Subject: Tracked drilling vehicle for our construction range

We sell construction sets to a large toy retailer that reopens our price every year. For next season they want a hand-worked tracked drilling vehicle, which a child from eight builds and takes apart. Plan on 20,000 sets a year. It sits in the lower middle of the shelf, so cost counts for more than refinement.

It should roll on its tracks when pushed. The boom must swing at least 35 degrees to each side, set the drill on the floor ahead of the tracks and lift it, still upright, at least 40 mm. It must stay where the child leaves it, and the toy must not tip over. One hand turns the drill in dry sand while the other steadies the toy. We need 50 N mm at the drill, and at least one and a half turns of it for each turn of the hand, with the drive in full view. The driver's cab needs a see-through front that opens. Body and cab should take a 20 N press from a child's hand.

Built, with the drill just touching the floor, it must fit a shelf space 280 mm long, 90 wide and 150 high. It may weigh 220 g and have 150 pieces at most. EN 71-1 applies.

It has to join our other sets: 8.3 mm holes on a 25 mm grid (half steps are allowed), slots of 4.5 by 8 mm for M4 screws, strips 16.5 mm wide, and our own 8 by 2.5 mm thread. The box holds our usual tools: an 8 mm hexagon key, open spanners of 11 and 12 mm, a 12 mm box spanner and a cross-head screwdriver. Leave some holes free for the child's own ideas.

We have a moulding shop and a toolroom, and regular suppliers for pressings, turned parts, wire, rubber, die castings, wood, plating, printing and packaging.

# The design

**1. What the hand and the sand ask for**

The drill needs 50 N mm. With 15 teeth driving 9, it turns 1.67 times per turn of the hand, and the hand supplies 50 × 15/9 = 83 N mm. On a crank of 25 mm radius that is 3.3 N before friction, which is finger work.

That force acts about 157 mm ahead of the swivel when the boom is level: 3.3 × 157 = 520 N mm. I don't count on a friction joint to hold this and still turn easily by hand, so the child's other hand steadies the head, as the brief allows. The joints only have to carry the toy's own weight. I allow 60 g for the head, 100 mm from the boom pivot: 0.06 × 9.81 × 100 = 59 N mm.

**2. Cab behind, tower behind the front axle**

The axles stand 75 mm apart, three grid steps. The tower stands 25 mm behind the front axle, and the cab hangs at the back as the counterweight.

- *Tower over the front axle.* This gains reach, but the head alone would move the centre of mass forward by 60/188 × 25 = 8 mm. I estimate only about 10 mm in hand with the boom level, so it loses.
- *Cab turning with the boom.* The counterweight would always lie opposite the drill, but boom and cab would both ride on one bolt and one 14 mm ring. A swing of 35° doesn't call for that. The fixed cab allows 41.9° each way, until a boom bolt meets the canopy.

The boom pivot is 70.5 mm above the floor. With the head upright, the prong tips lie 87.3 mm below the head pivot, so they touch the floor with the boom 13° up. At 60° they are 70.5 + 65 − 87.3 = 48 mm clear.

**3. Moulded plastic, screws included**

Pressed steel strips would suit the grid. But 1 mm steel weighs 7.85/(2.5 × 1.05) = 3 times as much as 2.5 mm ABS of the same outline, and the boom is where weight hurts most. Steel screws fail on mass too: eleven 8 mm shanks of 11.2 mm weigh 49 g before heads and nuts, and the allowance has 32 g to spare.

Frames, strips and screws are therefore ABS. Gears, chain, shafts and most other rubbing or snapping pieces are acetal. At 20,000 sets a year, our own moulding shop makes them all.

**4. Tracks that need no tension**

A one-piece rubber belt would save 46 pieces. It has to be stretched to stay on, though, and would pull at axles that overhang the side strips by 8 mm to the track's middle for as long as the toy is built.

I use snapped links of 10 mm pitch on nine-tooth sprockets. The loop needs 2 × 75 + 9 × 10 = 240 mm, which is 24 links with hardly any slack. The sprocket tips, at 16.6 mm radius, stay inside the links, 1.4 mm off the floor. Each 2.4 mm pin snaps through a 2.15 mm throat.

**5. Joints that stay where they are left**

Tower, boom and head turn against soft TPE rings, squeezed from 1.0 to 0.8 mm. A ratchet would hold harder, but only in steps and with more pieces. Two rings share the boom's 59 N mm. With a friction coefficient of 0.5 and a mean radius of 5.6 mm, each needs 30/(0.5 × 5.6) = 11 N of clamping, well within a hand-tightened nut.

A swinging piece must not undo its own nut. Each pivot bolt has flats 6 mm apart, and the piece under its nut has a hole with flats 6.2 mm apart, so bolt, nut and that piece move as one. The same flats let the thread out of a two-part mould.

**6. Turning the corner from crank to drill**

A crank straight on the spindle would be simplest, but gives one turn for one. Bevel gears would do it, but both must sit at the right depth, and a child bolts this frame together. I cross two straight-toothed gears at a right angle. They overlap by 3.5 mm along the crank shaft and 4 mm along the spindle, which forgives small errors. The tooth force is about 50/15 = 3.3 N.

Two identical U frames carry the shafts. A bush on the angle bracket and a screw 25 mm above it locate the upper frame, so there is no mesh to adjust. Without the bush, only the screw would hold that frame and the gears could push apart. Collars and thrust rings nest on each gear, so each 25 mm stack goes in as one piece.

**7. A rotor on the same grid**

Three holes 25 mm apart lie on a radius of 25/√3 = 14.4 mm. If one prong takes the whole load, its tip sees 50/14.4 = 3.5 N. At the prong's hollow peg, 18.5 mm up, that gives 65 N mm over 11.7 mm³, or 5.5 MPa. The tips are rounded to 1.8 mm. The crank's handle passes 56 mm above the floor when the drill touches it.

**8. Cab and canopy**

The cab is an ABS shell, open to the front so that its core draws out. The canopy is tinted clear polycarbonate on two split pins. It needs no catch, since its weight keeps it shut.

A flat strip would be the cheapest cab support. But 20 N at the canopy's pins, 51 mm ahead of its upright, would give 20 × 51/17.2 = 59 MPa, and 20 × 43/8.5 = 101 MPa at a free hole in its slope; ABS yields near 40. So the support has no free holes, and a 1.6 mm rib runs along each edge, from beside the foot's bolt to the upright. The ribs end 0.4 mm under the cab's floor, which comes down on them when the front is pressed.

**Making**

- Strips, gears and rings: plain two-plate moulds.
- U brackets: one slide for each leg, with 0.6° of draft.
- Screws: hollow, parted on their flats. Nuts: a thread of 340°, so the mould opens straight.
- Spacer and rotor plate: plated bright after moulding.
- Crank and shaft, hub caps and axles, prongs and holders, rotor plate with its spindle and collar, and both gear stacks: supplied pressed together.
- Bought: resin, plating, tools and packaging. There are no rolling bearings, motors, cables or hoses.

**Assembly**

1. Bolt tower and cab support to the bare channel, while a box spanner still reaches their nuts from below.
2. Screw on the side strips, then the wheels, and snap each chain closed round its sprockets.
3. Bolt on the cab and snap in the canopy.
4. Fit the near boom strip, the head bracket and the far strip. Tighten until the boom stays up.
5. Snap the three prong holders into the rotor plate. Slide the small gear's stack into the lower frame and push the spindle up until it clicks.
6. Bolt this frame and the angle bracket under the head bracket, holding the nut and turning the bolt.
7. Add long screw, spacer and upper frame with its gear stack and crank. The shaft clicks in behind the angle bracket.

To reset the swivel later, the two front side-strip screws must come out.

**Check against the brief**

- Size with the drill on the floor: met; 246 long, 80.3 over the hub caps, 131 high.
- Mass, 220 g: met on an estimate of 188 g; to be weighed.
- Pieces, 150: met, 135.
- Built and taken apart by a child from eight: to be tested, above all the force to pull the snapped shafts out.
- Swing, 35°: met, 41.9° each way.
- Drill to the floor and 40 mm up: met, 48 mm with the boom at 60°.
- One and a half turns, with the drive in view: met, 1.67 on average, with both gears in open frames; crossed teeth run a little unevenly.
- 50 N mm in sand: to be tested. The frames give, and I expect the teeth to ride over each other at around 85 N mm. Sand can also reach the open gears.
- Staying put: to be tested, as it depends on how tight the child makes the nuts.
- Not tipping: to be tested. With the head turned out and the canopy open, I estimate only 6 mm in hand. This has to be worked out again from weighed pieces, also with the boom swung fully to the side. If too little is left, the cab's back wall needs ballast, out of the 32 g to spare.
- Rolling on its tracks: to be tested; there is no tensioner.
- 20 N on the body: met. All of it on one axle gives 20 × 25/99 = 5 MPa of bending at the side strip's screw hole. The track's middle lies 9.25 mm off the strip's own, and that twist adds 3 × 185/(8.2 × 2.5²) = 11 MPa of shear.
- 20 N on the cab: met. At the canopy's pins, the floor sinks 0.4 mm onto the ribs' front ends, 35 mm ahead of the upright. That bends the upright's free 12.7 mm by 2200 × 1.25 × 0.4/(35 × 12.7) = 2.5 MPa. The ribs then carry 20 × 51/35 = 29 N. Half of it on each, 17 mm from the cab's side wall, gives 15 × 17/16 = 16 MPa if 20 mm of the floor's length bears it. At the roof's rear edge the press acts 46 mm behind the foot's bolt: 20 × 46/61 = 15 MPa in foot and ribs. The first mouldings get the press in both places.
- Opening, see-through cab front: met, 39.6° until it meets the tower.
- Thread and tools: met. The thread is 8 by 2.5 mm. Bolts have 8.1 mm sockets and heads 10.9 mm across flats, nuts measure 12 mm, and the domed screws have a cross.
- Sizes shared with the other sets: met; free holes of 8.3 mm, slots of 4.5 by 8 mm, strips 16.5 mm wide.
- Grid: met in strips, tower and within each wall of the cab, which all have free holes; missed in the cab support, whose upper hole lies 34 mm above its foot instead of 37.5, and in the chassis channel, whose side holes lie 14.2 mm below its deck instead of 12.5. The channel's one slot is on the grid, midway between the deck holes. The upper hole and the side holes must be moved before either mould is cut. The first move lifts the cab 3.5 mm against the tower, and the second lowers the deck and all that stands on it by 1.7 mm. Swing, lift, tilt, tipping, canopy and room for the spanners have to be worked out again for both. The model doesn't have these two moves yet.
- EN 71-1: to be tested, above all fingers at the open gears. If they can be pinched there, or sand jams the teeth, a clear guard must go over the mesh; the model has none yet.
- Cost: not costed. Thirty-one moulds are a lot for this volume. Moulds and piece prices must be worked out before any steel is cut, with small pieces of one material and colour sharing a mould.

design.py (build123d, millimetres) builds the pieces and their assembly, and ends with product, the parts list, where each made piece names the folder of its shop programs. Its other words: bodies: what moves as one, the first standing still; joins: how the copies of a body hold; joints: a tree, each at 0 in the pose drawn; holds_by: the pair that keeps a setting, or hand, or load; lifted: off the floor for this move; stops: copies that meet at the end of a range; loops: pins that close a linkage; couples: gears, screws, belts and cables; rolls: how it runs on the floor; order: each copy with the way it comes from, and how far; show: about six seconds of the product at work; along: threaded on before the wire is fixed; limp: a chain's hinge; digs: goes into the ground; yearly: how many are made in a year; spec: the ratings, loads, sizes and flows of such a product; tools: tool points with their payload. Part 1 of 2:

FILE: design.py
"""Tracked drilling vehicle from a plastic construction set: moulded strips and brackets, bolted together."""

from math import atan2, cos, degrees, dist, hypot, pi, radians, sin, sqrt, tan

from build123d import *


# The construction system
PITCH = 25
HALF = PITCH / 2
WALL = 2.5
WIDTH = 16.5
HOLE = 8.3
SLOT_W, SLOT_L = 4.5, 8  # takes an ISO M4 screw
EDGE = 0.6
BEND = 1.2
MARK_D, MARK_W, MARK_DEEP = 13.5, 1.2, 0.12  # fine ring round each large hole
DRAFT = 0.6
SLOPE = tan(radians(DRAFT))
LEAD, HOLE_LEAD = 0.5, 0.3
U_HALF = 15
EJECTOR_D, EJECTOR_DEEP, EJECTOR_X, EJECTOR_Y = 3.4, 0.1, 4.5, 9  # four marks inside a gear frame's back

# Fasteners, with the set's own coarse thread, formed in the mould
THREAD, THREAD_PITCH = 8, 2.5
THREAD_CREST, THREAD_ROOT, NUT_BORE, NUT_CREST = 7.9, 6.2, 8.2, 6.45  # diameters
CREST_W, FLANK = 0.7, 30
NUT_RIDGE = 340  # a nut's thread is just short of one turn, so that its mould opens straight
FLATS, KEY_PLAY = 6, 0.2  # two flats free each thread from its mould, and key each bolt on which a piece can swing
NECK, CORE_D = 3, 3.2  # round shank under a head, and the hollow in it
NUT_AF, NUT_H, DIMPLE_D, DIMPLE_DEEP = 12, 5.4, 1.8, 0.15
BOLT_AF, BOLT_H = 10.9, 5.5  # takes an ISO 691 spanner of 11
SOCKET_AF, SOCKET_DEEP = 8.1, 3.8  # at its floor; takes an ISO 2936 key of 8
DOME_D, DOME_H, DOME_RIM = 12, 4.5, 1.8
CROSS_L, CROSS_W, CROSS_DEEP = 7, 2, 3
SHORT_L, LONG_BOLT_L, LONG_SCREW_L, THREAD_L = 11.2, 15, 22.5, 6
RING_D, RING_T = 14, 0.8  # the set's soft locking ring, as fitted between two pieces
RING_SQUEEZE, RING_GRIP = 0.2, 0.4  # how much thicker it is when free, and how much tighter than its bolt
SPACER_D, SPACER_L, FLUTES, FLUTE_D, FLUTE_DEEP = 15.5, 10.5, 6, 4, 1.2
RUN_PLAY, END_PLAY, TIGHT = 0.3, 0.2, 0.06  # running fits, and the interference of what the maker supplies pressed together

# Chassis
AXLE_X, AXLE_Z = 1.5 * PITCH, 18
CHANNEL_L, CHANNEL_H, CHANNEL_HOLE, CHANNEL_CORNER = 42, 22.5, 14.2, 5
STUD_L, STAND_OFF = 9.4, 4.3
JOURNAL_D, JOURNAL_CORE_D, FLANGE_D, FLANGE_T = 10.4, 5.6, 13, 1
CAP_AF, CAP_H, CAP_DOME_D, CAP_DOME_H, CAP_WALL = 11.2, 6, 10.2, 4.2, 1.6
CAP_PEG_AF, CAP_PEG_L, CAP_LUGS = 8.4, 5, 3  # a taper, with a lug on every other flat that clicks into the cap

# Chain and toothed wheels
LINKS, CHAIN_PITCH = 24, 10
LINK_R, LINK_PLATE, LINK_INSIDE, LINK_PLAY = 3.4, 1.3, 3.75, 0.2
LINK_STEP = (3.9, 5.2, 6.2)  # where the plates crank outward, from the roller
LINK_BELLY, WAIST_X, WAIST_Z, WAIST_R = 4.1, 3.6, 2.5, 2.4  # the plates' inner edge, and the hollow in their outer one
ROLLER_D, PIN_D, PIN_OUT = 4.5, 2.4, 1.2
EYE_D, THROAT, MOUTH = 2.7, 2.15, 3.4
EYE_X = CHAIN_PITCH - 0.1  # short by most of the pin's play, so that the pulled chain keeps its pitch
# Each wheel: teeth, tip radius, tip width, and half the angle of a tooth gap
SPROCKET_TEETH, SPROCKET_TIP, SPROCKET_TIP_W, SPROCKET_GAP = 9, 16.6, 1.9, 41  # its tips stay inside the links, off the floor
SMALL_TEETH, SMALL_TIP, SMALL_TIP_W, SMALL_GAP = 9, 16.6, 1.8, 35  # its tips clear the boom strips' ends at every tilt of the head
LARGE_TEETH, LARGE_TIP, LARGE_TIP_W, LARGE_GAP = 15, 27, 1.8, 25
SPROCKET_T, SPROCKET_BEVEL, GEAR_T, GEAR_BEVEL, BEVEL_L = 7, 1, 7, 0.8, 4  # a gear's teeth are bevelled only on the side away from its mate
SPROCKET_ROOT_R, GEAR_ROOT_R, TOOTH_EDGE = 3.3, 2.2, 0.4
GATE_FLAT = 0.15  # off one sprocket tooth, so that the gate's scar stays inside the tip circle
GEAR_WEB, GEAR_RIM, GEAR_HUB = 2.2, 1.2, 6.8  # cored from one side

# Cab support, cab and canopy; the cab's sizes run from the foot of its back wall
SUPPORT_RUN, SUPPORT_RISE = 32.5, 13.8
RIB_X, RIB_FRONT, RIB_CREST_X, RIB_Y = -1.5, 8.5, 12, (6.5, 8.1)  # the support's ribs pass the head of the foot's bolt, then rise to the cab's floor
SUPPORT_HOLE_Z = 34
CAB_L, CAB_HALF, CAB_H, CAB_CROWN, CAB_WALL = 53.5, 26.5, 72, 4.8, 2.2
CAB_CORNER_X, CAB_CORNER_Y = 5, 8  # bevelled rear corners
CAB_PAD_D = 14  # brings the back wall up to a strip's thickness under the bolt's head
CAB_ROOF_X, CAB_ROOF_FALL, CAB_ROOF_R, CAB_FLOOR_X = -11.5, 5, 3.5, -46
PILLAR_X, PILLAR_R = -22, 10
SILL_Z, SILL_ANGLE, SILL_R, SILL_INNER_R = 24.2, 18, 14, 2
CAB_HOLE_X, CAB_MARK_D, CAB_MARK_DEEP = -13.5, 12, 0.3
WINDOW_X, WINDOW_Z, WINDOW_TOP, WINDOW_R = (-33, -19.3), 17.7, 24.6, 1.2
HINGE_X, HINGE_Z, HINGE_D, HINGE_THROAT = -49, 3.4, 3.6, 3.1
HINGE_SPLIT_W, HINGE_SPLIT_L = 1, 11  # each pin is split, and gives as it passes the throat
CANOPY_X, CANOPY_Z, CANOPY_L = -9, 7, 42  # centre and depth of its quarter ellipse
CANOPY_HALF, CANOPY_WALL, CANOPY_R, CANOPY_LAP, CANOPY_GAP = 23.9, 1.6, 1.2, 6, 0.3

# Head
ANGLE_SLOT = (27, 42.5)
FOOT_T, UPRIGHT_T, UPRIGHT_TOP_T, UPRIGHT_TAPER = 3.3, 4.1, 2.9, (18, 28)  # the upright's thick foot abuts the head bracket, which keeps it from turning
BUSH_D, PILOT_DEEP = 10.4, 1.1
PIP_D, PIP_H, PIP_X, PIP_Y, PILOT_PLAY = 2.6, 1.2, 9, 4.8, 0.1  # two pips under the foot clock the angle on the lower frame
THRUST_D, THRUST_T = 16, 2.6
NEST_D, NEST_DEEP = 10, 1.2  # collars and thrust rings nest on their gear by spigots, so that each stack is handled as one
STACK = 25  # length of the stack in each gear frame
SHAFT_D, SHAFT_OUT, SHAFT_FLATS, SHAFT_CORE_D = 8, 10.5, 6.4, 3.8
POCKET_W, POCKET_WEB = 2.4, 2  # pockets in the flats
TAIL_D, TAIL_PLAY, TAIL_CORE_D, TAIL_SPLIT_W, TAIL_SPLIT_L = 6.2, 0.25, 2.2, 1.6, 11  # each shaft's split end
BUSH_TAPER = 0.5  # the bush's bore and the crank shaft's tail narrow by so much a side, so that its barbs clear the upper frame
TAIL_BARB, TAIL_BARB_L = 0.55, 1.7
SPINDLE_HEAD_D, SPINDLE_HEAD_T, PLATE_KEY_D, PLATE_KEY_AF, PLATE_HUB = 12, 1.8, 9.6, 8.2, 3  # the hub stays on its key when the work pushes the plate up to the frame
ROTOR_GAP = 1.6
PEG_D, PEG_AF, PEG_L, PEG_CORE_D = 5.6, 4.6, 7.5, 2.8
BEAD_H, BEAD_W, BEAD_BACK = 0.12, 1.4, 2  # a ring in each socket clicks into a groove this far from its peg's tip
CRANK_R, CRANK_HUB_L, CRANK_ARM_T, CRANK_TIP_W, CRANK_EDGE = 25, 10, 2.4, 5.4, 0.9
CRANK_RIB_H, CRANK_RIB_T = 4, 1.6
GRIP_D, GRIP_L, GRIP_BLEND, BALL_D = 4.2, 17.5, 2, 5.4
PRONGS, PRONG_CIRCLE = 3, PITCH / sqrt(3)
HOLDER_D, HOLDER_L, HOLDER_FLANGE_D, HOLDER_FLANGE_T = 7.6, 13.5, 12, 2
BARB_D, BARB_TIP_D, BARB_H, BARB_R, SPLIT_W, SPLIT_END = 9, 6.8, 2.4, 1, 1.8, 3
PRONG_D, PRONG_L, PRONG_NOSE, PRONG_TIP_R = 8, 18.5, 9, 1.8
PRONG_PEG_D, PRONG_PEG_L, HOLDER_CORE_D = 5, 6.5, 3.6

BOOM_ANGLE, HEAD_TILT, CRANK_ANGLE, ROTOR_ANGLE = 18.5, -1.5, 25, 11.5

CANOPY_RANGE, SWIVEL_RANGE, LIFT_RANGE, TILT_RANGE = [0, 39.6], [-41.9, 41.9], [-66.5, 101.4], [-42.8, 163.1]
LINK_SWING, HUB_SWING = (100, 88), (100, 38)  # from straight, outward and inward: to the next link, and to a sprocket's hub

# Sizes that follow
DECK_Z = AXLE_Z + CHANNEL_HOLE
STRIP_Y = U_HALF + RING_T
OUTER_Y = STRIP_Y + WALL
JOURNAL_L = STAND_OFF + SPROCKET_T + 2 * END_PLAY - FLANGE_T
TRACK_Y = OUTER_Y + END_PLAY + STAND_OFF + SPROCKET_T / 2
LINK_MID = LINK_INSIDE + LINK_PLATE
LINK_HALF = LINK_MID + LINK_PLAY + LINK_PLATE
SUPPORT_X = SUPPORT_RUN + SUPPORT_RISE
THREAD_PLAY = THREAD_PITCH - 2 * CREST_W - (THREAD_CREST - NUT_CREST) * tan(radians(FLANK))  # along the axis
FRAME_TOP = -HALF - FOOT_T  # of the lower frame, from the head's pivot
FRAME_MID = FRAME_TOP - U_HALF
SHAFT_Z = FRAME_TOP + HALF
UPPER_X = -HALF - SPACER_L - U_HALF
PLATE_Z = FRAME_MID - U_HALF - ROTOR_GAP - NUT_H - WALL
LARGE_FACE = STACK / 2 - NUT_H  # each gear's smooth face and the end of its hub, from the middle of its frame
LARGE_END = 2 * THRUST_T - STACK / 2
SMALL_FACE = STACK / 2 - THRUST_T - NUT_H
SMALL_END = -SMALL_FACE
CRANK_SHOULDER, CRANK_STEP = LARGE_FACE - NEST_DEEP - U_HALF, LEAD - STACK / 2 - U_HALF  # the ends of the shaft's flats, from the frame's front
SPINDLE_HEAD = PLATE_Z - PLATE_HUB - FRAME_MID
SPINDLE_SHOULDER, SPINDLE_STEP = SPINDLE_HEAD - SMALL_END - NEST_DEEP, SPINDLE_HEAD - SMALL_FACE  # the ends of the spindle's flats, from its head


def leg_inside(height):
    """Half the room between a U's drafted legs, at this height over its back."""
    return U_HALF - WALL + (height - HALF) * SLOPE


def cab_inside(x):
    """Half the room between the cab's drafted side walls."""
    return CAB_HALF - CAB_WALL + (PILLAR_X - x) * SLOPE


def sill(x):
    return SILL_Z + (x + CAB_L) * tan(radians(SILL_ANGLE))


def upright(height):
    """The thickness of the angle bracket's drafted upright, below or above its taper."""
    low, high = UPRIGHT_TAPER
    return UPRIGHT_T - (height - FOOT_T) * SLOPE if height <= low else UPRIGHT_TOP_T - (height - high) * SLOPE


def flatted(diameter, across, turn=0):
    with BuildSketch(mode=Mode.PRIVATE) as section:
        Circle(diameter / 2)
        Rectangle(2 * diameter, across, turn, mode=Mode.INTERSECT)
    return section.sketch


def turned(*outline):
    """A body of revolution about Z from (radius, z) corners."""
    with BuildPart(mode=Mode.PRIVATE) as body:
        with BuildSketch(Plane.XZ):
            Polygon(*outline, align=None)
        revolve(axis=Axis.Z)
    return body.part


def border(faces):
    """The edges round a patch of faces."""
    return [e for f in faces for e in f.edges() if sum(e in g.edges() for g in faces) == 1]


def mouths(faces):
    """The edges of the holes in these faces."""
    return [e for f in faces for w in f.inner_wires() for e in w.edges()]


def ring_mark(z):
    """The cutter for a ring round a hole, in the face at z."""
    r, w = MARK_D / 2, MARK_W / 2
    return turned((r - w, z), (r, z - MARK_DEEP), (r + w, z), (r, z + MARK_DEEP))


def core_pin(mouth, end, diameter=CORE_D):
    """The drafted hollow that keeps a shank's wall even."""
    return turned((0, mouth), (diameter / 2, mouth), (diameter / 2 - abs(end - mouth) * SLOPE, end), (0, end))


def bead(diameter, z):
    """A ring with ramps on both sides, standing in from a bore of this diameter; on a peg it cuts the groove."""
    r = diameter / 2
    return turned((r + BEAD_H, z - BEAD_W), (r - BEAD_H, z - LEAD / 2), (r - BEAD_H, z + LEAD / 2), (r + BEAD_H, z + BEAD_W))


def strip(holes, slots, marks):
    with BuildPart() as part:
        with BuildSketch():
            SlotCenterToCenter(max(holes) - min(holes), WIDTH)
        extrude(amount=WALL)
        fillet(part.faces().filter_by(Axis.Z).edges(), EDGE)
        with BuildSketch():
            with Locations(*[(x, 0) for x in holes]):
                Circle(HOLE / 2)
            with Locations(*[(x, 0) for x in slots]):
                SlotOverall(SLOT_L, SLOT_W)
        extrude(amount=WALL, mode=Mode.SUBTRACT)
        chamfer(mouths(part.faces().filter_by(Axis.Z)), HOLE_LEAD)
        rings = [ring_mark(0), ring_mark(WALL)]
        with Locations(*[(x, 0) for x in marks]):
            add(rings, mode=Mode.SUBTRACT)
    return part.part


def make_boom_strip():
    holes = [k * PITCH for k in range(-2, 3)]
    return strip(holes, [x + HALF for x in holes[:-1]], holes)


def make_side_strip():
    return strip([-AXLE_X, -HALF, 0, HALF, AXLE_X], [-PITCH, PITCH], [-AXLE_X, 0, AXLE_X])


def u_piece(length, height, corner, leg_holes, back_holes, back_slots=(), keyed_legs=(), keyed_back=()):
    """A U with its back on z = 0 and its legs at both sides of y. A keyed hole has two flats, which keep a bolt from turning."""
    key = flatted(HOLE, FLATS + KEY_PLAY, 90)
    with BuildPart() as part:
        with BuildSketch(Plane.XZ) as side:
            if corner < length / 2:
                Rectangle(length, height, align=(Align.CENTER, Align.MIN))
                fillet(side.vertices().group_by(Axis.Y)[-1], corner)
            else:
                Rectangle(length, height - corner, align=(Align.CENTER, Align.MIN))
                with Locations((0, height - corner)):
                    Circle(corner)
        extrude(amount=U_HALF, both=True)
        fillet(part.edges().filter_by(Axis.X).group_by(Axis.Z)[0], BEND)
        with BuildSketch(Plane.YZ) as room:
            root, tip = leg_inside(WALL), leg_inside(height + 1)
            Polygon((-root, WALL), (root, WALL), (tip, height + 1), (-tip, height + 1), align=None)
            fillet(room.vertices().group_by(Axis.Y)[0], EDGE)
        extrude(amount=length, both=True, mode=Mode.SUBTRACT)
        legs = [f for f in part.faces() if f.center().Y * f.normal_at().Y > 1]
        fillet(border([*legs, part.faces().sort_by(Axis.Z)[0]]), EDGE)
        for plane, plain, keyed in ((Plane.XZ, leg_holes, keyed_legs), (Plane.XY, back_holes, keyed_back)):
            with BuildSketch(plane):
                for at in plain:
                    with Locations(at):
                        Circle(HOLE / 2)
                for at in keyed:
                    with Locations(at):
                        add(key)
            extrude(amount=U_HALF, both=True, mode=Mode.SUBTRACT)
        for y in back_slots:
            with BuildSketch(Plane.XY.shift_origin((0, y, 0))):
                SlotOverall(SLOT_L, SLOT_W, rotation=90)
            extrude(amount=WALL, mode=Mode.SUBTRACT)
        chamfer(mouths(part.faces().filter_by(Axis.Y) + part.faces().filter_by(Axis.Z)), HOLE_LEAD)
    return part.part


def make_tower_bracket():
    return u_piece(WIDTH, HALF + PITCH + WIDTH / 2, WIDTH / 2, [(0, HALF)], [(0, 0)], keyed_legs=[(0, HALF + PITCH)])


def make_head_bracket():
    return u_piece(WIDTH, HALF + WIDTH / 2, WIDTH / 2, [], [(0, 0)], keyed_legs=[(0, HALF)])


def make_chassis_channel():
    holes = [(-HALF, CHANNEL_HOLE), (HALF, CHANNEL_HOLE)]
    return u_piece(CHANNEL_L, CHANNEL_H, CHANNEL_CORNER, holes, [], [0], keyed_back=[(-HALF, 0), (HALF, 0)])


def make_gear_frame():
    """The leg at -y meets the angle bracket; its first hole is round, so that the screw is driven from its head, and its end hole steps down to bear a shaft's tail."""
    end, r, land = HALF + PITCH, HOLE / 2, (TAIL_D + TAIL_PLAY) / 2
    with BuildPart() as part:
        add(u_piece(WIDTH, end + WIDTH / 2, WIDTH / 2, [(0, HALF)], [(0, 0)]))
        with Locations(along((0, U_HALF, end), (0, -1, 0))):
            add(turned((0, 0), (r + HOLE_LEAD, 0), (r, HOLE_LEAD), (r, 2 * WALL), (0, 2 * WALL)), mode=Mode.SUBTRACT)
        with Locations(along((0, -U_HALF, end), (0, 1, 0))):
            add(turned((0, 0), (r, 0), (r, PILOT_DEEP), (land, PILOT_DEEP), (land, WALL), (0, WALL)), mode=Mode.SUBTRACT)
        with BuildSketch(Plane.XZ.offset(U_HALF)):
            with Locations((-PIP_Y, HALF + PIP_X), (PIP_Y, HALF + PIP_X)):
                Circle((PIP_D + PILOT_PLAY) / 2)
        extrude(amount=-PIP_H - END_PLAY, mode=Mode.SUBTRACT)
        with BuildSketch(Plane.XY.offset(WALL)):
            with GridLocations(2 * EJECTOR_X, 2 * EJECTOR_Y, 2, 2):
                Circle(EJECTOR_D / 2)
        extrude(amount=-EJECTOR_DEEP, mode=Mode.SUBTRACT)
    return part.part


def upright_back():
    """The rear face of the angle bracket's upright, as (x, z) from its foot to above its top."""
    return [(upright(z) - HALF, z) for z in (FOOT_T, *UPRIGHT_TAPER, ANGLE_SLOT[1] + WIDTH)]


def make_angle_bracket():
    """The foot's hole is the origin; the upright stands at -x, with the bush on its front."""
    back, pilot, mouth = upright_back(), (HOLE - PILOT_PLAY) / 2, (TAIL_D + TAIL_PLAY) / 2
    nose = SPACER_L + PILOT_DEEP - PILOT_PLAY
    with BuildPart() as part:
        with BuildSketch(Plane.YZ.offset(UPRIGHT_T - HALF)):
            Rectangle(WIDTH, ANGLE_SLOT[1], align=(Align.CENTER, Align.MIN))
            with Locations((0, ANGLE_SLOT[1])):
                Circle(WIDTH / 2)
        extrude(amount=-UPRIGHT_T)
        with BuildSketch():
            Rectangle(HALF, WIDTH, align=(Align.MAX, Align.CENTER))
            Circle(WIDTH / 2)
        extrude(amount=FOOT_T)
        with BuildSketch(Plane.XZ):
            Polygon(*back, (HALF, back[-1][1]), (HALF, FOOT_T), align=None)
        extrude(amount=WIDTH, both=True, mode=Mode.SUBTRACT)
        fillet(part.faces().sort_by(Axis.X)[0].edges(), BEND)
        with BuildSketch(Plane.YZ.offset(-HALF)):
            with Locations((0, sum(ANGLE_SLOT) / 2)):
                SlotCenterToCenter(ANGLE_SLOT[1] - ANGLE_SLOT[0], HOLE, rotation=90)
        extrude(amount=UPRIGHT_T, taper=DRAFT, mode=Mode.SUBTRACT)
        Cylinder(HOLE / 2, 4 * FOOT_T, mode=Mode.SUBTRACT)
        chamfer(mouths(part.faces().filter_by(Axis.Z) + part.faces().filter_by(Axis.X)), HOLE_LEAD)
        with Locations(along((-HALF, 0, HALF), FORE)):
            add(turned((0, 0), (BUSH_D / 2 + EDGE, 0), (BUSH_D / 2 + SPACER_L * SLOPE, EDGE), (BUSH_D / 2, SPACER_L), (pilot, SPACER_L), (pilot, nose - HOLE_LEAD), (pilot - HOLE_LEAD, nose), (0, nose)))
            add(turned((0, -UPRIGHT_T), (mouth - BUSH_TAPER, -UPRIGHT_T), (mouth, nose), (0, nose)), mode=Mode.SUBTRACT)
        with Locations((-PIP_X, -PIP_Y), (-PIP_X, PIP_Y)):
            add(turned((0, 0), (0, -PIP_H), (PIP_D / 2 - HOLE_LEAD, -PIP_H), (PIP_D / 2, HOLE_LEAD - PIP_H), (PIP_D / 2, 0)))
    return part.part


def support_rib():
    """The cab support's drafted rib at +y; its top lies just under the cab's floor, which it catches when the cab's front is pressed."""
    inner, outer = RIB_Y
    lean, crest = SUPPORT_HOLE_Z * SLOPE, SUPPORT_HOLE_Z - HALF - END_PLAY
    mitre, back = WALL * tan(radians(22.5)), SUPPORT_X + WALL / 2
    with BuildPart(mode=Mode.PRIVATE) as rib:
        with BuildSketch(Plane.YZ):
            Polygon((inner, 0), (outer, 0), (outer - lean, SUPPORT_HOLE_Z), (inner + lean, SUPPORT_HOLE_Z), align=None)
        extrude(amount=2 * SUPPORT_X, both=True)
        with BuildSketch(Plane.XZ) as side:
            Polygon((RIB_X, WALL / 2), (SUPPORT_RUN + mitre / 2, WALL / 2), (back, WALL + SUPPORT_RISE - mitre / 2), (back, crest), (RIB_CREST_X, crest), (RIB_X, RIB_FRONT), align=None)
            fillet([v for v in side.vertices() if v.X < SUPPORT_RUN and v.Y > WALL], BEND)
        extrude(amount=WIDTH, both=True, mode=Mode.INTERSECT)
    return rib.part


def make_cab_support():
    """A strip bent twice by 45 degrees, with a rib along each edge; the foot's hole is the origin."""
    mitre, knee, top = WALL * tan(radians(22.5)), WALL + SUPPORT_RISE, SUPPORT_HOLE_Z + WIDTH / 2
    lean = (SUPPORT_HOLE_Z - knee) * SLOPE
    with BuildPart() as part:
        with BuildSketch(Plane.XZ) as side:
            Polygon((-WIDTH / 2, 0), (SUPPORT_RUN + mitre, 0), (SUPPORT_X + WALL, knee - mitre), (SUPPORT_X + WALL, top),
                    (SUPPORT_X + WIDTH / 2 * SLOPE, top), (SUPPORT_X - lean, knee - lean), (SUPPORT_RUN, WALL), (-WIDTH / 2, WALL), align=None)
            fillet([v for v in side.vertices() if v.X > 0 and v.Y < knee], BEND)
        extrude(amount=WIDTH / 2, both=True)
        fillet(part.edges().filter_by(Axis.Z).group_by(Axis.X)[0], WIDTH / 2 - EDGE)
        fillet([e for e in part.edges().group_by(Axis.Z)[-1] if e.length < WIDTH / 2], WIDTH / 2 - EDGE)
        fillet(border([f for f in part.faces() if abs(f.normal_at().Y) > 0.1]), EDGE)
        with BuildSketch():
            Circle(HOLE / 2)
        extrude(amount=WALL, mode=Mode.SUBTRACT)
        with BuildSketch(Plane.YZ.offset(SUPPORT_X)):
            with Locations((0, SUPPORT_HOLE_Z)):
                add(flatted(HOLE, FLATS + KEY_PLAY))
        extrude(amount=2 * WALL, both=True, mode=Mode.SUBTRACT)
        chamfer(mouths(part.faces().filter_by(Axis.Z) + part.faces().filter_by(Axis.X)), HOLE_LEAD)
        rib = support_rib()
        add(rib)
        mirror(rib, about=Plane.XZ)
    return part.part


def hexagon(across_flats, height, taper=0.0):
    """A hexagon prism on z = 0, with turned-off corners at its top."""
    with BuildPart(mode=Mode.PRIVATE) as body:
        with BuildSketch():
            RegularPolygon(across_flats / 2, 6, major_radius=False)
        extrude(amount=height, taper=taper)
        flat = across_flats / 2 - 0.2
        add(turned((0, 0), (flat + 2, 0), (flat + 2, height - 1), (flat, height), (0, height)), mode=Mode.INTERSECT)
    return body.part


def ridge(crest, foot, angle):
    """So many degrees of right-hand thread between two diameters; its middle lies on +x."""
    w = CREST_W / 2 + abs(foot - crest) / 2 * tan(radians(FLANK))
    with BuildPart(mode=Mode.PRIVATE) as body:
        with BuildLine() as path:
            Helix(THREAD_PITCH, THREAD_PITCH * angle / 360, THREAD / 2)
        with BuildSketch(Plane.XZ):
            Polygon((crest / 2, -CREST_W / 2), (crest / 2, CREST_W / 2), (foot / 2, w), (foot / 2, -w), align=None)
        sweep(path=path.line, is_frenet=True)
    return Pos(0, 0, -THREAD_PITCH * angle / 720) * Rot(0, 0, -angle / 2) * body.part


def shank(length, neck=NECK):
    """Round under the head at z = 0, then flatted at both sides of x, and threaded at its end."""
    r, root, plain = THREAD / 2, THREAD_ROOT / 2, length - THREAD_L
    arc = ridge(THREAD_CREST, THREAD_ROOT - 0.1, 172)  # from flat to flat
    quarters = [k for k in range(1, 100, 2) if plain < k * THREAD_PITCH / 4 < length]
    with BuildPart(mode=Mode.PRIVATE) as body:
        add(turned((0, 0), (0, -length), (root, -length), (root, -plain), (r, r - root - plain), (r, 0)))
        with Locations(*[Location((0, 0, -k * THREAD_PITCH / 4), (0, 0, -90 * k)) for k in quarters]):
            add(arc)
        add(turned((0, 0), (0, -length), (root - 0.1, -length), (r + 0.1, r - root + 0.2 - length), (r + 0.1, 0)), mode=Mode.INTERSECT)
        with BuildSketch(Plane.XY.offset(-neck)):
            with GridLocations(FLATS + THREAD, 0, 2, 1):
                Rectangle(THREAD, 2 * THREAD)
        extrude(amount=-length, mode=Mode.SUBTRACT)
    return body.part


def nut_blank():
    """A bored hexagon on z = 0, with a dimple in the flat at -y."""
    r = NUT_BORE / 2
    with BuildPart(mode=Mode.PRIVATE) as body:
        with Locations((0, 0, NUT_H / 2)):
            add(hexagon(NUT_AF, NUT_H / 2, DRAFT))
        mirror(about=Plane.XY.offset(NUT_H / 2))
        add(turned((0, 0), (r + HOLE_LEAD, 0), (r, HOLE_LEAD), (r, NUT_H - HOLE_LEAD), (r + HOLE_LEAD, NUT_H), (0, NUT_H)), mode=Mode.SUBTRACT)
        with Locations(along((0, -NUT_AF / 2, NUT_H / 2), (0, 1, 0), 45)):
            add(turned((0, -DIMPLE_DEEP), (DIMPLE_D / 2 + DIMPLE_DEEP, -DIMPLE_DEEP), (DIMPLE_D / 2 - DIMPLE_DEEP, DIMPLE_DEEP), (0, DIMPLE_DEEP)), mode=Mode.SUBTRACT)
    return body.part


def make_nut():
    with BuildPart() as part:
        add(nut_blank())
        with Locations((0, 0, NUT_H / 2)):
            add(ridge(NUT_CREST, NUT_BORE + 0.4, NUT_RIDGE))
    return part.part


def socket_bolt(length):
    with BuildPart() as part:
        with BuildSketch():
            RegularPolygon(BOLT_AF / 2, 6, major_radius=False, rotation=30)
        extrude(amount=BOLT_H, taper=DRAFT)
        with BuildSketch(Plane.XY.offset(BOLT_H)):
            RegularPolygon(SOCKET_AF / 2 + SOCKET_DEEP * SLOPE, 6, major_radius=False, rotation=30)
        extrude(amount=-SOCKET_DEEP, taper=DRAFT, mode=Mode.SUBTRACT)
        chamfer(part.edges().group_by(Axis.Z)[-1], HOLE_LEAD)
        add(shank(length))
        add(core_pin(-length, BOLT_H), mode=Mode.SUBTRACT)
    return part.part


def make_bolt():
    return socket_bolt(SHORT_L)


def make_long_bolt():
    return socket_bolt(LONG_BOLT_L)


def dome_screw(length):
    with BuildPart() as part:
        add(shank(length))
        add(core_pin(-length, 0), mode=Mode.SUBTRACT)
        with BuildSketch(Plane.XZ):
            with Locations((0, DOME_RIM)):
                Ellipse(DOME_D / 2, DOME_H - DOME_RIM)
            Rectangle(DOME_D, DOME_D, align=Align.MIN, mode=Mode.INTERSECT)
            Rectangle(DOME_D / 2, DOME_RIM, align=Align.MIN)
        revolve(axis=Axis.Z)
        for turn in (0, 90):
            with BuildSketch(Plane.XY.offset(DOME_H)):
                Rectangle(CROSS_L, CROSS_W, rotation=turn)
            with BuildSketch(Plane.XY.offset(DOME_H - CROSS_DEEP)):
                Rectangle(CROSS_L - CROSS_DEEP, CROSS_W - LEAD, rotation=turn)
            loft(ruled=True, mode=Mode.SUBTRACT)
    return part.part


def make_short_screw():
    return dome_screw(SHORT_L)


def make_long_screw():
    return dome_screw(LONG_SCREW_L)


def make_locking_ring():
    with BuildPart() as part:
        with BuildSketch(Plane.XY.offset(-RING_SQUEEZE / 2)):
            Circle(RING_D / 2)
            Circle((THREAD - RING_GRIP) / 2, mode=Mode.SUBTRACT)
        extrude(amount=RING_T + RING_SQUEEZE)
    return part.part


def nest(z, into):
    """The cutter for a socket that takes a spigot, in the face at z; into is 1 to cut upward and -1 downward."""
    r = NEST_D / 2
    return turned((0, z), (r + HOLE_LEAD, z), (r, z + into * HOLE_LEAD), (r, z + into * NEST_DEEP), (0, z + into * NEST_DEEP))


def nesting(body, height):
    """Gives a ring on z = 0 a spigot below and a socket on top."""
    r, bore, end = (NEST_D + TIGHT) / 2, NUT_BORE / 2, PILOT_PLAY - NEST_DEEP
    with BuildPart() as part:
        add(body)
        add(turned((bore, LEAD), (bore, end), (r - END_PLAY, end), (r, end + END_PLAY), (r, LEAD)))
        add([nest(height, -1), core_pin(end, height / 2, NUT_BORE + (height - 2 * end) * SLOPE)], mode=Mode.SUBTRACT)
    return part.part


def make_hex_collar():
    """A nut's outside with a plain bore."""
    return nesting(nut_blank(), NUT_H)


def make_thrust_ring():
    with BuildPart() as ring:
        with BuildSketch():
            Circle(THRUST_D / 2)
            Circle(NUT_BORE / 2, mode=Mode.SUBTRACT)
        extrude(amount=THRUST_T)
        fillet([e for e in ring.edges().filter_by(GeomType.CIRCLE) if e.radius > NEST_D / 2], 2 * EDGE)
    return nesting(ring.part, THRUST_T)


def make_spacer():
    with BuildPart() as part:
        with BuildSketch() as section:
            Circle(SPACER_D / 2)
            with PolarLocations((SPACER_D + FLUTE_D) / 2 - FLUTE_DEEP, FLUTES, start_angle=30):
                Circle(FLUTE_D / 2, mode=Mode.SUBTRACT)
            fillet(section.vertices(), EDGE)
        with BuildSketch(Plane.XY.offset(SPACER_L)):
            add(section.sketch_local.scale(1 - 6 * SPACER_L * SLOPE / SPACER_D))
        loft(ruled=True)
        add(core_pin(0, SPACER_L, HOLE + 2 * SPACER_L * SLOPE), mode=Mode.SUBTRACT)
    return part.part


def cap_lugs(base, across_flats):
    """A ring with ramps that reaches just past the flats of the cap's peg; in the cap it cuts a hollow in each flat."""
    height = CAP_PEG_L - BEAD_BACK
    r, z = across_flats / 2 - height * SLOPE, base + height
    return turned((0, z - BEAD_W), (r - BEAD_H, z - BEAD_W), (r + BEAD_H, z - LEAD / 2), (r + BEAD_H, z + LEAD / 2), (r - BEAD_H, z + BEAD_W), (0, z + BEAD_W))


def make_stub_axle():
    """A shoulder bolt: the journal's end bears on z = 0, the flange keeps the sprocket on, and the hub cap is pressed over the peg's lugs."""
    j, top = JOURNAL_D / 2, JOURNAL_L + FLANGE_T
    with BuildPart() as part:
        with BuildSketch(Plane.XY.offset(top)):
            RegularPolygon(CAP_PEG_AF / 2 - LEAD, CAP_LUGS, major_radius=False, rotation=90)
        extrude(amount=CAP_PEG_L)
        add(cap_lugs(top, CAP_PEG_AF + TIGHT), mode=Mode.INTERSECT)
        add(shank(STUD_L, WALL))
        add(turned((0, 0), (j, 0), (j, JOURNAL_L), (FLANGE_D / 2, JOURNAL_L), (FLANGE_D / 2, top), (0, top)))
        with BuildSketch(Plane.XY.offset(top)):
            RegularPolygon((CAP_PEG_AF + TIGHT) / 2, 6, major_radius=False)
        extrude(amount=CAP_PEG_L, taper=DRAFT)
        chamfer(part.edges().group_by(Axis.Z)[-1], LEAD)
        add(core_pin(top + CAP_PEG_L, WALL, JOURNAL_CORE_D), mode=Mode.SUBTRACT)
        add(core_pin(-STUD_L, WALL), mode=Mode.SUBTRACT)
    return part.part


def make_hub_cap():
    seat, r = CAP_PEG_L + END_PLAY, CAP_DOME_D / 2 - CAP_WALL
    with BuildPart() as part:
        add(hexagon(CAP_AF, CAP_H, DRAFT))
        with BuildSketch(Plane.XZ.shift_origin((0, 0, CAP_H))):
            Ellipse(CAP_DOME_D / 2, CAP_DOME_H)
            Rectangle(CAP_DOME_D, CAP_DOME_H - 0.05, align=Align.MIN, mode=Mode.INTERSECT)
        revolve(axis=Axis.Z)
        with BuildSketch():
            RegularPolygon(CAP_PEG_AF / 2, 6, major_radius=False)
        extrude(amount=seat, taper=DRAFT, mode=Mode.SUBTRACT)
        chamfer(mouths(part.faces().sort_by(Axis.Z)[:1]), HOLE_LEAD)
        add(cap_lugs(0, CAP_PEG_AF), mode=Mode.SUBTRACT)
        with BuildSketch(Plane.XZ.shift_origin((0, 0, seat))):
            Ellipse(r, CAP_H + CAP_DOME_H - CAP_WALL - seat)
            Rectangle(r, CAP_H + CAP_DOME_H - CAP_WALL - seat - 0.05, align=Align.MIN, mode=Mode.INTERSECT)
        revolve(axis=Axis.Z, mode=Mode.SUBTRACT)
    return part.part


def toothed_wheel(teeth, tip, tip_w, gap, root_r, thick, bevels):
    """Straight-flanked teeth, one of them on +x, bevelled by so much on top and below. The smooth face is z = 0; the cored one looks down."""
    half, flank = 180 / teeth, radians(gap)
    corner = Vector(tip, 0).rotate(Axis.Z, half - degrees(tip_w / 2 / tip))
    apex = corner.X - corner.Y / tan(flank)
    notch = [Vector(corner.X, -corner.Y), Vector(apex, 0), corner]
    with BuildPart(mode=Mode.PRIVATE) as body:
        with BuildSketch() as outline:
            Polygon(*[v.rotate(Axis.Z, (2 * k + 1) * half) for k in range(teeth) for v in notch], align=None)
            fillet([v for v in outline.vertices() if hypot(v.X, v.Y) > tip - 0.1], TOOTH_EDGE)
            fillet([v for v in outline.vertices() if hypot(v.X, v.Y) < apex + 0.1], root_r)
        extrude(amount=-thick)
        rim = tip - BEVEL_L
        add(turned((0, -thick), (rim, -thick), (tip + 0.1, bevels[1] - thick), (tip + 0.1, -bevels[0]), (rim, 0), (0, 0)), mode=Mode.INTERSECT)
        for depth in (0, thick - GEAR_WEB):
            wall = GEAR_RIM + depth * SLOPE
            inner = apex - wall / sin(flank)
            spike = inner * sin(flank) / sin(flank - radians(half))  # where the pocket's flanks would meet inside a tooth
            corners = [Vector(inner, 0), Vector(spike, 0).rotate(Axis.Z, half)]
            with BuildSketch(Plane.XY.offset(depth - thick)) as pocket:
                Polygon(*[v.rotate(Axis.Z, (2 * k + 1) * half) for k in range(teeth) for v in corners], align=None)
                fillet([v for v in pocket.vertices() if hypot(v.X, v.Y) > inner + 1], EDGE - depth * SLOPE)
                fillet([v for v in pocket.vertices() if hypot(v.X, v.Y) < inner + 0.01], root_r + wall)
        loft(ruled=True, mode=Mode.SUBTRACT)
    return body.part


def hub(root, end):
    return turned((0, root), (GEAR_HUB, root), (GEAR_HUB - abs(end - root) * SLOPE, end), (0, end))


def make_sprocket():
    """Its hub holds it off the side strip, and stops short at the cored side for the axle's flange."""
    r, end = (JOURNAL_D + RUN_PLAY) / 2, FLANGE_T - SPROCKET_T
    with BuildPart() as part:
        add(toothed_wheel(SPROCKET_TEETH, SPROCKET_TIP, SPROCKET_TIP_W, SPROCKET_GAP, SPROCKET_ROOT_R, SPROCKET_T, (SPROCKET_BEVEL, SPROCKET_BEVEL)))
        split(bisect_by=Plane.YZ.offset(SPROCKET_TIP - GATE_FLAT), keep=Keep.BOTTOM)
        add([hub(0, STAND_OFF), hub(-GEAR_WEB, end)])
        add(turned((0, end), (r + HOLE_LEAD, end), (r - end * SLOPE, end + HOLE_LEAD), (r, 0), (r + STAND_OFF * SLOPE, STAND_OFF), (0, STAND_OFF)), mode=Mode.SUBTRACT)
    return part.part


def keyed_gear(wheel, length, turn=0):
    """Gives a wheel rounded edges, its hub, a bore with two flats, and a socket at each end."""
    with BuildPart() as part:
        add(wheel)
        fillet(border([f for f in part.faces() if f.normal_at().Z > 0.5]), HOLE_LEAD)
        add(hub(-GEAR_WEB, -length))
        for z in (0, -length):
            with BuildSketch(Plane.XY.offset(z)):
                play = PILOT_PLAY - 2 * z * SLOPE
                add(flatted(SHAFT_D + play, SHAFT_FLATS + play, turn))
        loft(ruled=True, mode=Mode.SUBTRACT)
        add([nest(0, -1), nest(-length, 1)], mode=Mode.SUBTRACT)
    return part.part


def make_small_gear():
    return keyed_gear(toothed_wheel(SMALL_TEETH, SMALL_TIP, SMALL_TIP_W, SMALL_GAP, GEAR_ROOT_R, GEAR_T, (0, GEAR_BEVEL)), SMALL_FACE - SMALL_END, 90)


def make_large_gear():
    return keyed_gear(toothed_wheel(LARGE_TEETH, LARGE_TIP, LARGE_TIP_W, LARGE_GAP, GEAR_ROOT_R, GEAR_T, (GEAR_BEVEL, 0)), LARGE_FACE - LARGE_END)


def make_track_link():
    """The roller lies on the y axis, the hooks one pitch along +x; they open toward +z, the outside of the loop."""
    a, b, c = LINK_STEP
    outer_in, end = LINK_HALF - LINK_PLATE, CHAIN_PITCH + LINK_R
    with BuildPart() as part:
        with BuildSketch():
            Polygon((-LINK_R, LINK_INSIDE), (b - LEAD, LINK_INSIDE), (c, outer_in), (end, outer_in), (end, LINK_HALF), (b, LINK_HALF), (a, LINK_MID), (-LINK_R, LINK_MID), align=None)
        extrude(amount=2 * LINK_R, both=True)
        with BuildSketch(Plane.XZ) as side:
            with BuildLine():
                blend = Vector(0, -LINK_R).rotate(Axis.Z, -2 * degrees(atan2(LINK_BELLY - LINK_R, CHAIN_PITCH / 2)))
                near, far = (blend.X, blend.Y), (CHAIN_PITCH - blend.X, blend.Y)
                Line((0, LINK_R), (CHAIN_PITCH, LINK_R))
                ThreePointArc((CHAIN_PITCH, LINK_R), (end, 0), far)
                ThreePointArc(far, (CHAIN_PITCH / 2, -LINK_BELLY), near)
                ThreePointArc(near, (-LINK_R, 0), (0, LINK_R))
            make_face()
            with Locations((WAIST_X, WAIST_Z + WAIST_R)):
                Circle(WAIST_R, mode=Mode.SUBTRACT)
            with Locations((EYE_X, 0)):
                Circle(EYE_D / 2, mode=Mode.SUBTRACT)
                Polygon((-THROAT / 2, 0), (THROAT / 2, 0), (THROAT / 2, EYE_D / 2), (MOUTH / 2, LINK_R), (-MOUTH / 2, LINK_R), (-THROAT / 2, EYE_D / 2), align=None, mode=Mode.SUBTRACT)
            fillet([v for v in side.vertices() if v.X > 1 and v.Y > EYE_D / 2 + LEAD], LEAD * 0.8)
        extrude(amount=-2 * LINK_HALF, mode=Mode.INTERSECT)
        tip = LINK_HALF + PIN_OUT
        with BuildSketch():
            Polygon((0, 0), (ROLLER_D / 2, 0), (ROLLER_D / 2, LINK_INSIDE), (PIN_D / 2, LINK_INSIDE), (PIN_D / 2, tip - LEAD), (PIN_D / 2 - LEAD, tip), (0, tip), align=None)
        revolve(axis=Axis.Y)
        mirror(about=Plane.XZ)
    return part.part


def snap_shaft(shoulder, step, wall, taper=0):
    """From z = 0 down: a round journal, flats from the shoulder on which the gear bears to the step, and a split tail whose barbs catch behind the wall."""
    r, neck = SHAFT_D / 2, TAIL_D / 2 - taper
    barb, tip = neck + TAIL_BARB, wall - TAIL_BARB_L
    with BuildPart(mode=Mode.PRIVATE) as body:
        add(turned((0, 0), (r, 0), (r, step + r - TAIL_D / 2), (TAIL_D / 2, step), (TAIL_D / 2, step - WALL), (neck, wall), (barb, wall - TAIL_BARB), (neck - END_PLAY, tip), (0, tip)))
        with BuildSketch(Plane.XY.offset(shoulder)):
            with GridLocations(0, SHAFT_FLATS + SHAFT_D, 1, 2):
                Rectangle(2 * SHAFT_D, SHAFT_D)
        extrude(amount=step - shoulder, mode=Mode.SUBTRACT)
        with BuildSketch(Plane.XY.offset(wall)):  # the barbs run out toward the split, so that they pass their bearing once pinched
            Circle(SHAFT_D)
            SlotOverall(2 * barb + END_PLAY / 2, 2 * neck + END_PLAY / 4, mode=Mode.SUBTRACT)
        extrude(amount=-TAIL_BARB_L, mode=Mode.SUBTRACT)
        with BuildSketch(Plane.XZ.offset(POCKET_WEB / 2)):
            with Locations((0, (shoulder + step + 1) / 2)):
                SlotOverall(shoulder - step - 2, POCKET_W, rotation=90)
        pocket = extrude(amount=SHAFT_D, mode=Mode.SUBTRACT)
        mirror(pocket, about=Plane.XZ, mode=Mode.SUBTRACT)
        with BuildSketch(Plane.XZ):
            with Locations((0, tip)):
                SlotOverall(2 * TAIL_SPLIT_L, TAIL_SPLIT_W, rotation=90)
        extrude(amount=SHAFT_D, both=True, mode=Mode.SUBTRACT)
    return body.part


def make_crank_shaft():
    """It leaves the frame at z = 0, with the crank's peg on top; its tail runs in the angle's bush."""
    wall = -2 * U_HALF - SPACER_L - upright(HALF)
    with BuildPart() as part:
        add(snap_shaft(CRANK_SHOULDER, CRANK_STEP, wall, BUSH_TAPER))
        Cylinder(SHAFT_D / 2, SHAFT_OUT, align=(Align.CENTER, Align.CENTER, Align.MIN))
        with BuildSketch(Plane.XY.offset(SHAFT_OUT)):
            add(flatted(PEG_D + TIGHT, PEG_AF + TIGHT))
        extrude(amount=PEG_L)
        chamfer(part.edges().group_by(Axis.Z)[-1], LEAD * 0.8)
        add(bead(PEG_D, SHAFT_OUT + PEG_L - BEAD_BACK), mode=Mode.SUBTRACT)
        add(core_pin(SHAFT_OUT + PEG_L, CRANK_SHOULDER + 1, PEG_CORE_D), mode=Mode.SUBTRACT)
        add(core_pin(wall - TAIL_BARB_L, CRANK_STEP, TAIL_CORE_D), mode=Mode.SUBTRACT)
    return part.part


def make_spindle():
    """Its head bears at z = 0 under the rotor plate, which is pressed on the key; its tail snaps into the lower frame's top leg."""
    with BuildPart() as part:
        add(snap_shaft(SPINDLE_SHOULDER, SPINDLE_STEP, SPINDLE_HEAD - U_HALF + PILOT_DEEP))
        with BuildSketch():
            add(flatted(PLATE_KEY_D + TIGHT, PLATE_KEY_AF + TIGHT))
        extrude(amount=NEST_DEEP - WALL - PLATE_HUB)
        Cylinder(SPINDLE_HEAD_D / 2, SPINDLE_HEAD_T, align=(Align.CENTER, Align.CENTER, Align.MIN))
        fillet(part.edges().group_by(Axis.Z)[-1], BEND)
        add(core_pin(SPINDLE_HEAD_T, SPINDLE_SHOULDER + 1, SHAFT_CORE_D), mode=Mode.SUBTRACT)
    return part.part


def make_crank():
    """The hub's mouth is the origin; the arm points along +x and the grip along +z."""
    r, tip, arm_z = SHAFT_D / 2, CRANK_TIP_W / 2, CRANK_HUB_L - CRANK_ARM_T
    lean = Vector((r - tip) / CRANK_R, sqrt(1 - ((r - tip) / CRANK_R) ** 2))
    with BuildPart() as part:
        with BuildSketch(Plane.XY.offset(arm_z)):
            with BuildLine():
                root, end = lean * r, Vector(CRANK_R, 0) + lean * tip
                Line(root, end)
                ThreePointArc(end, (CRANK_R + tip, 0), (end.X, -end.Y))
                Line((end.X, -end.Y), (root.X, -root.Y))
                ThreePointArc((root.X, -root.Y), (-r, 0), root)
            make_face()
        extrude(amount=CRANK_ARM_T)
        fillet(part.faces().filter_by(Axis.Z).edges(), CRANK_EDGE)
        Cylinder(r - 0.1, arm_z + CRANK_EDGE, align=(Align.CENTER, Align.CENTER, Align.MIN))
        fillet(part.faces().sort_by(Axis.Z)[0].edges(), LEAD * 0.8)
        with BuildSketch(Plane.XZ):
            Polygon((r - 1, arm_z - CRANK_RIB_H), (CRANK_R, arm_z + LEAD), (r - 1, arm_z + LEAD), align=None)
        extrude(amount=CRANK_RIB_T / 2, both=True)
        with BuildSketch(Plane.XZ.shift_origin((CRANK_R, 0, CRANK_HUB_L + GRIP_L))) as grip:
            Circle(BALL_D / 2)
            split(bisect_by=Plane.YZ)
            root = -GRIP_L - CRANK_EDGE
            Polygon((0, 0), (0, root), (tip - 0.1, root), (GRIP_D / 2, root + GRIP_BLEND), (GRIP_D / 2, 0), align=None)
            fillet([v for v in grip.vertices() if abs(v.X - GRIP_D / 2) < 0.01], GRIP_BLEND)
        revolve(axis=Axis((CRANK_R, 0, 0), (0, 0, 1)))
        extrude(flatted(PEG_D, PEG_AF), amount=PEG_L + LEAD, mode=Mode.SUBTRACT)
        chamfer(part.faces().sort_by(Axis.Z)[0].inner_wires()[0].edges(), LEAD * 0.6)
        add(bead(PEG_D, PEG_L - BEAD_BACK))
    return part.part


def make_rotor_plate():
    with BuildPart() as part:
        with BuildSketch():
            RegularPolygon(PRONG_CIRCLE, PRONGS)
            offset(amount=WIDTH / 2)
        extrude(amount=WALL)
        fillet(part.faces().filter_by(Axis.Z).edges(), 1.5 * EDGE)
        ring = ring_mark(WALL)
        with PolarLocations(PRONG_CIRCLE, PRONGS):
            Cylinder(HOLE / 2, 3 * WALL, mode=Mode.SUBTRACT)
            add(ring, mode=Mode.SUBTRACT)
        add(hub(0, -PLATE_HUB))
        extrude(flatted(PLATE_KEY_D, PLATE_KEY_AF), amount=WALL + PLATE_HUB, both=True, mode=Mode.SUBTRACT)
        chamfer(mouths(part.faces().sort_by(Axis.Z)[:1]), HOLE_LEAD)
        add(nest(WALL, -1), mode=Mode.SUBTRACT)
    return part.part


def make_prong_holder():
    """A split snap pin: its flange lies under z = 0, and its barbs catch above the plate."""
    r, neck, socket, catch = HOLDER_D / 2, (HOLE - END_PLAY) / 2, PRONG_PEG_D / 2, WALL + END_PLAY
    top, seat = catch + BARB_H, PRONG_PEG_L + LEAD - HOLDER_L
    with BuildPart() as part:
        with BuildSketch(Plane.XZ) as section:
            Polygon((0, -HOLDER_L), (r, -HOLDER_L), (r, -HOLDER_FLANGE_T), (HOLDER_FLANGE_D / 2, -HOLDER_FLANGE_T), (HOLDER_FLANGE_D / 2, 0), (neck, 0),
                    (neck, catch), (BARB_D / 2, catch), (BARB_D / 2, catch + HOLE_LEAD), (BARB_TIP_D / 2, top), (0, top), align=None)
            fillet(section.vertices().sort_by_distance((BARB_TIP_D / 2, top, 0))[0], BARB_R)
            fillet([v for v in section.vertices() if v.X > 1 and v.Y < -1], HOLE_LEAD)
        revolve(axis=Axis.Z)
        with BuildSketch(Plane.XY.offset(catch)):  # the barbs run out toward the split, so that they pass the hole once pinched
            Circle(BARB_D)
            SlotOverall(BARB_D + END_PLAY / 2, 2 * neck, rotation=90, mode=Mode.SUBTRACT)
        extrude(amount=BARB_H, mode=Mode.SUBTRACT)
        add(turned((0, -HOLDER_L), (socket + LEAD / 2, -HOLDER_L), (socket, LEAD - HOLDER_L), (socket, seat), (0, seat)), mode=Mode.SUBTRACT)
        add(core_pin(seat, WALL, HOLDER_CORE_D), mode=Mode.SUBTRACT)
        add(bead(PRONG_PEG_D, PRONG_PEG_L - BEAD_BACK - HOLDER_L))
        with BuildSketch(Plane.YZ):
            with Locations((0, SPLIT_END)):
                SlotOverall(2 * HOLDER_L, SPLIT_W, rotation=90)
        extrude(amount=HOLDER_FLANGE_D, both=True, mode=Mode.SUBTRACT)
    return part.part


def make_prong():
    """The shoulder is the origin; the point looks down."""
    r, peg = PRONG_D / 2, (PRONG_PEG_D + TIGHT) / 2
    nose, tip = (r - (PRONG_L - PRONG_NOSE) * SLOPE, PRONG_NOSE - PRONG_L), (PRONG_TIP_R * 0.9, 1 - PRONG_L)
    with BuildPart() as part:
        with BuildSketch(Plane.XZ) as section:
            with BuildLine():
                Polyline((LEAD / 2, -PRONG_L), (0, -PRONG_L), (0, PRONG_PEG_L), (peg - LEAD / 2, PRONG_PEG_L), (peg, PRONG_PEG_L - LEAD), (peg, 0), (r, 0), nose)
                TangentArc(nose, tip, tangent=(-SLOPE, -1))
                RadiusArc(tip, (LEAD / 2, -PRONG_L), PRONG_TIP_R)
            make_face()
            fillet(section.vertices().sort_by(Axis.X)[-1], LEAD)
        revolve(axis=Axis.Z)
        add(bead(PRONG_PEG_D, PRONG_PEG_L - BEAD_BACK), mode=Mode.SUBTRACT)
        add(core_pin(PRONG_PEG_L, PRONG_NOSE / 2 - PRONG_L, PEG_CORE_D), mode=Mode.SUBTRACT)
    return part.part


def cab_form(inset):
    """The cab's closed outer form, or with an inset the room inside it."""
    front, half = -CAB_L - 1 - inset, cab_inside if inset else lambda x: CAB_HALF
    corner_x, corner_y = -CAB_CORNER_X - inset / 3, CAB_HALF - CAB_CORNER_Y - inset / 3
    fall = lambda x: CAB_ROOF_FALL * ((x - PILLAR_X) ** 2 - (CAB_ROOF_X - PILLAR_X) ** 2) / (PILLAR_X ** 2 - (CAB_ROOF_X - PILLAR_X) ** 2)
    with BuildPart(mode=Mode.PRIVATE) as form:
        for x in (front, (front + 1) / 2, 1):
            eaves, floor = CAB_H - inset - fall(x), inset + (x + CAB_L) * SLOPE
            with BuildSketch(Plane.YZ.offset(x)):
                with BuildLine():
                    w = CAB_HALF + 1
                    drop = CAB_CROWN * ((w / CANOPY_HALF) ** 2 - 1)
                    Polyline((-w, eaves - drop), (-w, floor), (w, floor), (w, eaves - drop))
                    ThreePointArc((w, eaves - drop), (0, eaves + CAB_CROWN), (-w, eaves - drop))
                make_face()
        loft()
        with BuildSketch(Plane.XY.offset(-1)):
            side = [(front, half(front)), (corner_x, half(corner_x)), (-inset, corner_y)]
            Polygon(*[(x, -y) for x, y in side], *side[::-1], align=None)
        extrude(amount=2 * CAB_H, mode=Mode.INTERSECT)
        roof = form.faces().sort_by(Axis.Z)[-1]
        fillet([e for e in roof.edges() if e.center().X > front + 1], CAB_ROOF_R - inset)
    return form.part

def make_cab():
    """Open to the front; the origin lies at the foot of the back wall."""
    rows = [HALF + k * PITCH for k in range(3)]
    side_holes = [(CAB_HOLE_X, z) for z in rows] + [(CAB_HOLE_X - PITCH, HALF)]
    with BuildPart() as part:
        with BuildSketch(Plane.XZ) as outline:
            shoulder = CAB_H - 1.5
            Polygon((-CAB_L, -1), (1, -1), (1, 2 * CAB_H), (CAB_ROOF_X, 2 * CAB_H), (CAB_ROOF_X, shoulder), (PILLAR_X, shoulder), (PILLAR_X, sill(PILLAR_X)), (-CAB_L, SILL_Z), align=None)
            for x, z, radius in ((PILLAR_X, shoulder, PILLAR_R), (PILLAR_X, sill(PILLAR_X), SILL_INNER_R), (-CAB_L, SILL_Z, SILL_R)):
                fillet(outline.vertices().sort_by_distance((x, z, 0))[0], radius)
        extrude(amount=CAB_HALF + LEAD, both=True)
        chamfer([e for e in part.faces().filter_by(Axis.Y).edges() if e.center().X < CAB_ROOF_X - 0.1 and e.center().Z > 0], LEAD + EDGE)
        add(cab_form(0), mode=Mode.INTERSECT)
        add(cab_form(CAB_WALL), mode=Mode.SUBTRACT)
        for z, end in ((-1, CAB_FLOOR_X), (CAB_H - HALF, CAB_ROOF_X)):
            with BuildSketch(Plane.XY.offset(z)):
                side = [(x, cab_inside(x)) for x in (-CAB_L - 1, end)]
                Polygon(*[(x, -y) for x, y in side], *side[::-1], align=None)
            extrude(amount=PITCH, mode=Mode.SUBTRACT)
        with BuildSketch(Plane.XZ):
            with Locations(*side_holes):
                Circle(HOLE / 2)
            with Locations(*[(CAB_HOLE_X, z + HALF) for z in rows[:-1]]):
                SlotOverall(SLOT_L, SLOT_W, rotation=90)
            with Locations((CAB_HOLE_X - HALF, HALF)):
                SlotOverall(SLOT_L, SLOT_W)
            with BuildSketch(mode=Mode.ADD) as window:
                left, right = WINDOW_X
                Polygon((left, WINDOW_Z), (right, WINDOW_Z), (right, WINDOW_TOP + sill(right) - sill(left)), (left, WINDOW_TOP), align=None)
                fillet(window.vertices(), WINDOW_R)
            with Locations((HINGE_X, HINGE_Z)):
                Circle((HINGE_D + RUN_PLAY) / 2)
                reach, throat = CAB_L + HINGE_X, HINGE_THROAT / 2
                Polygon((0, -throat), (0, throat), (-HINGE_D / 2, throat), (-reach, throat + LEAD), (-reach, -throat - LEAD), (-HINGE_D / 2, -throat), align=None)
        extrude(amount=2 * CAB_HALF, both=True, mode=Mode.SUBTRACT)
        fillet(mouths(part.faces().filter_by(Axis.Y)), EDGE)
        for y in (-CAB_HALF, CAB_HALF):
            with BuildSketch(Plane.XZ.offset(y)):
                with Locations(*side_holes):
                    Circle(CAB_MARK_D / 2)
            extrude(amount=CAB_MARK_DEEP, both=True, mode=Mode.SUBTRACT)
        with BuildSketch(Plane.YZ):
            with Locations((0, HALF)):
                Circle(CAB_PAD_D / 2)
        extrude(amount=-WALL)
        with BuildSketch(Plane.YZ):
            with Locations(*[(y, z) for y in (-HALF, HALF) for z in rows], (0, HALF)):
                Circle(HOLE / 2)
        extrude(amount=-2 * CAB_WALL, mode=Mode.SUBTRACT)
    return part.part


def canopy_form(inset):
    """The canopy's closed outer form, or with an inset the room inside it, in the cab's coordinates."""
    nose = CANOPY_X - CANOPY_L
    with BuildPart(mode=Mode.PRIVATE) as form:
        w = CAB_HALF
        for y in (-w, 0, w):
            height = CAB_H - CANOPY_Z + CAB_CROWN * (1 - (y / CANOPY_HALF) ** 2) - inset
            with BuildSketch(Plane.XZ.offset(y)):
                with BuildLine():
                    front, top = (nose + inset, CANOPY_Z), (CANOPY_X, CANOPY_Z + height)
                    Bezier(front, (front[0], top[1]), top, weights=[1, sqrt(0.5), 1])
                    Polyline(top, (CANOPY_X, -HALF), (front[0], -HALF), front)
                make_face()
        loft()
        with BuildSketch(Plane.XY.offset(-HALF)):
            side = [(x, CANOPY_HALF - inset + (x - CAB_ROOF_X) * SLOPE) for x in (nose - 1, 0)]
            Polygon(*[(x, -y) for x, y in side], *side[::-1], align=None)
        extrude(amount=2 * CAB_H, mode=Mode.INTERSECT)
        if not inset:
            fillet([e for e in form.edges() if abs(e.center().Y) > CANOPY_HALF - 1 and e.center().X < CANOPY_X - 1 and e.center().Z > 1 - HALF], CANOPY_R)
    return form.part


def canopy_rim():
    """The side walls' free edges, which lap inside the cab's, from the hinge up to the roof."""
    front, back, end = CANOPY_X - CANOPY_L + 2 * CANOPY_WALL, PILLAR_X + CANOPY_LAP - 2, CAB_ROOF_X - CANOPY_GAP
    return [(HINGE_X, HINGE_Z), (front, HALF), (front + 1, sill(front + 1) - CANOPY_LAP), (back, sill(back) - CANOPY_LAP), (back, CAB_H - 4), (end, CAB_H - 2 * CANOPY_WALL + 1), (end, 2 * CAB_H)]


def make_canopy():
    with BuildPart() as part:
        add(canopy_form(0))
        add(canopy_form(CANOPY_WALL), mode=Mode.SUBTRACT)
        with BuildSketch(Plane.XZ):
            Polygon((-CAB_L, HINGE_Z), *canopy_rim(), (-CAB_L, 2 * CAB_H), align=None)
        extrude(amount=CAB_HALF, both=True, mode=Mode.INTERSECT)
        with Locations(Location((HINGE_X, 0, HINGE_Z), (90, 0, 0))):
            r, tip, bar = HINGE_D / 2, CAB_HALF + LEAD, CANOPY_HALF
            add(turned((0, -tip), (r - LEAD, -tip), (r, LEAD - tip), (r, -bar), (r + LEAD, -bar), (r + LEAD, bar), (r, bar), (r, tip - LEAD), (r - LEAD, tip), (0, tip)))
        with BuildSketch(Plane.YZ.offset(HINGE_X)):
            with Locations((-tip, HINGE_Z), (tip, HINGE_Z)):
                SlotOverall(2 * HINGE_SPLIT_L, HINGE_SPLIT_W)
        extrude(amount=HINGE_D, both=True, mode=Mode.SUBTRACT)
    return part.part
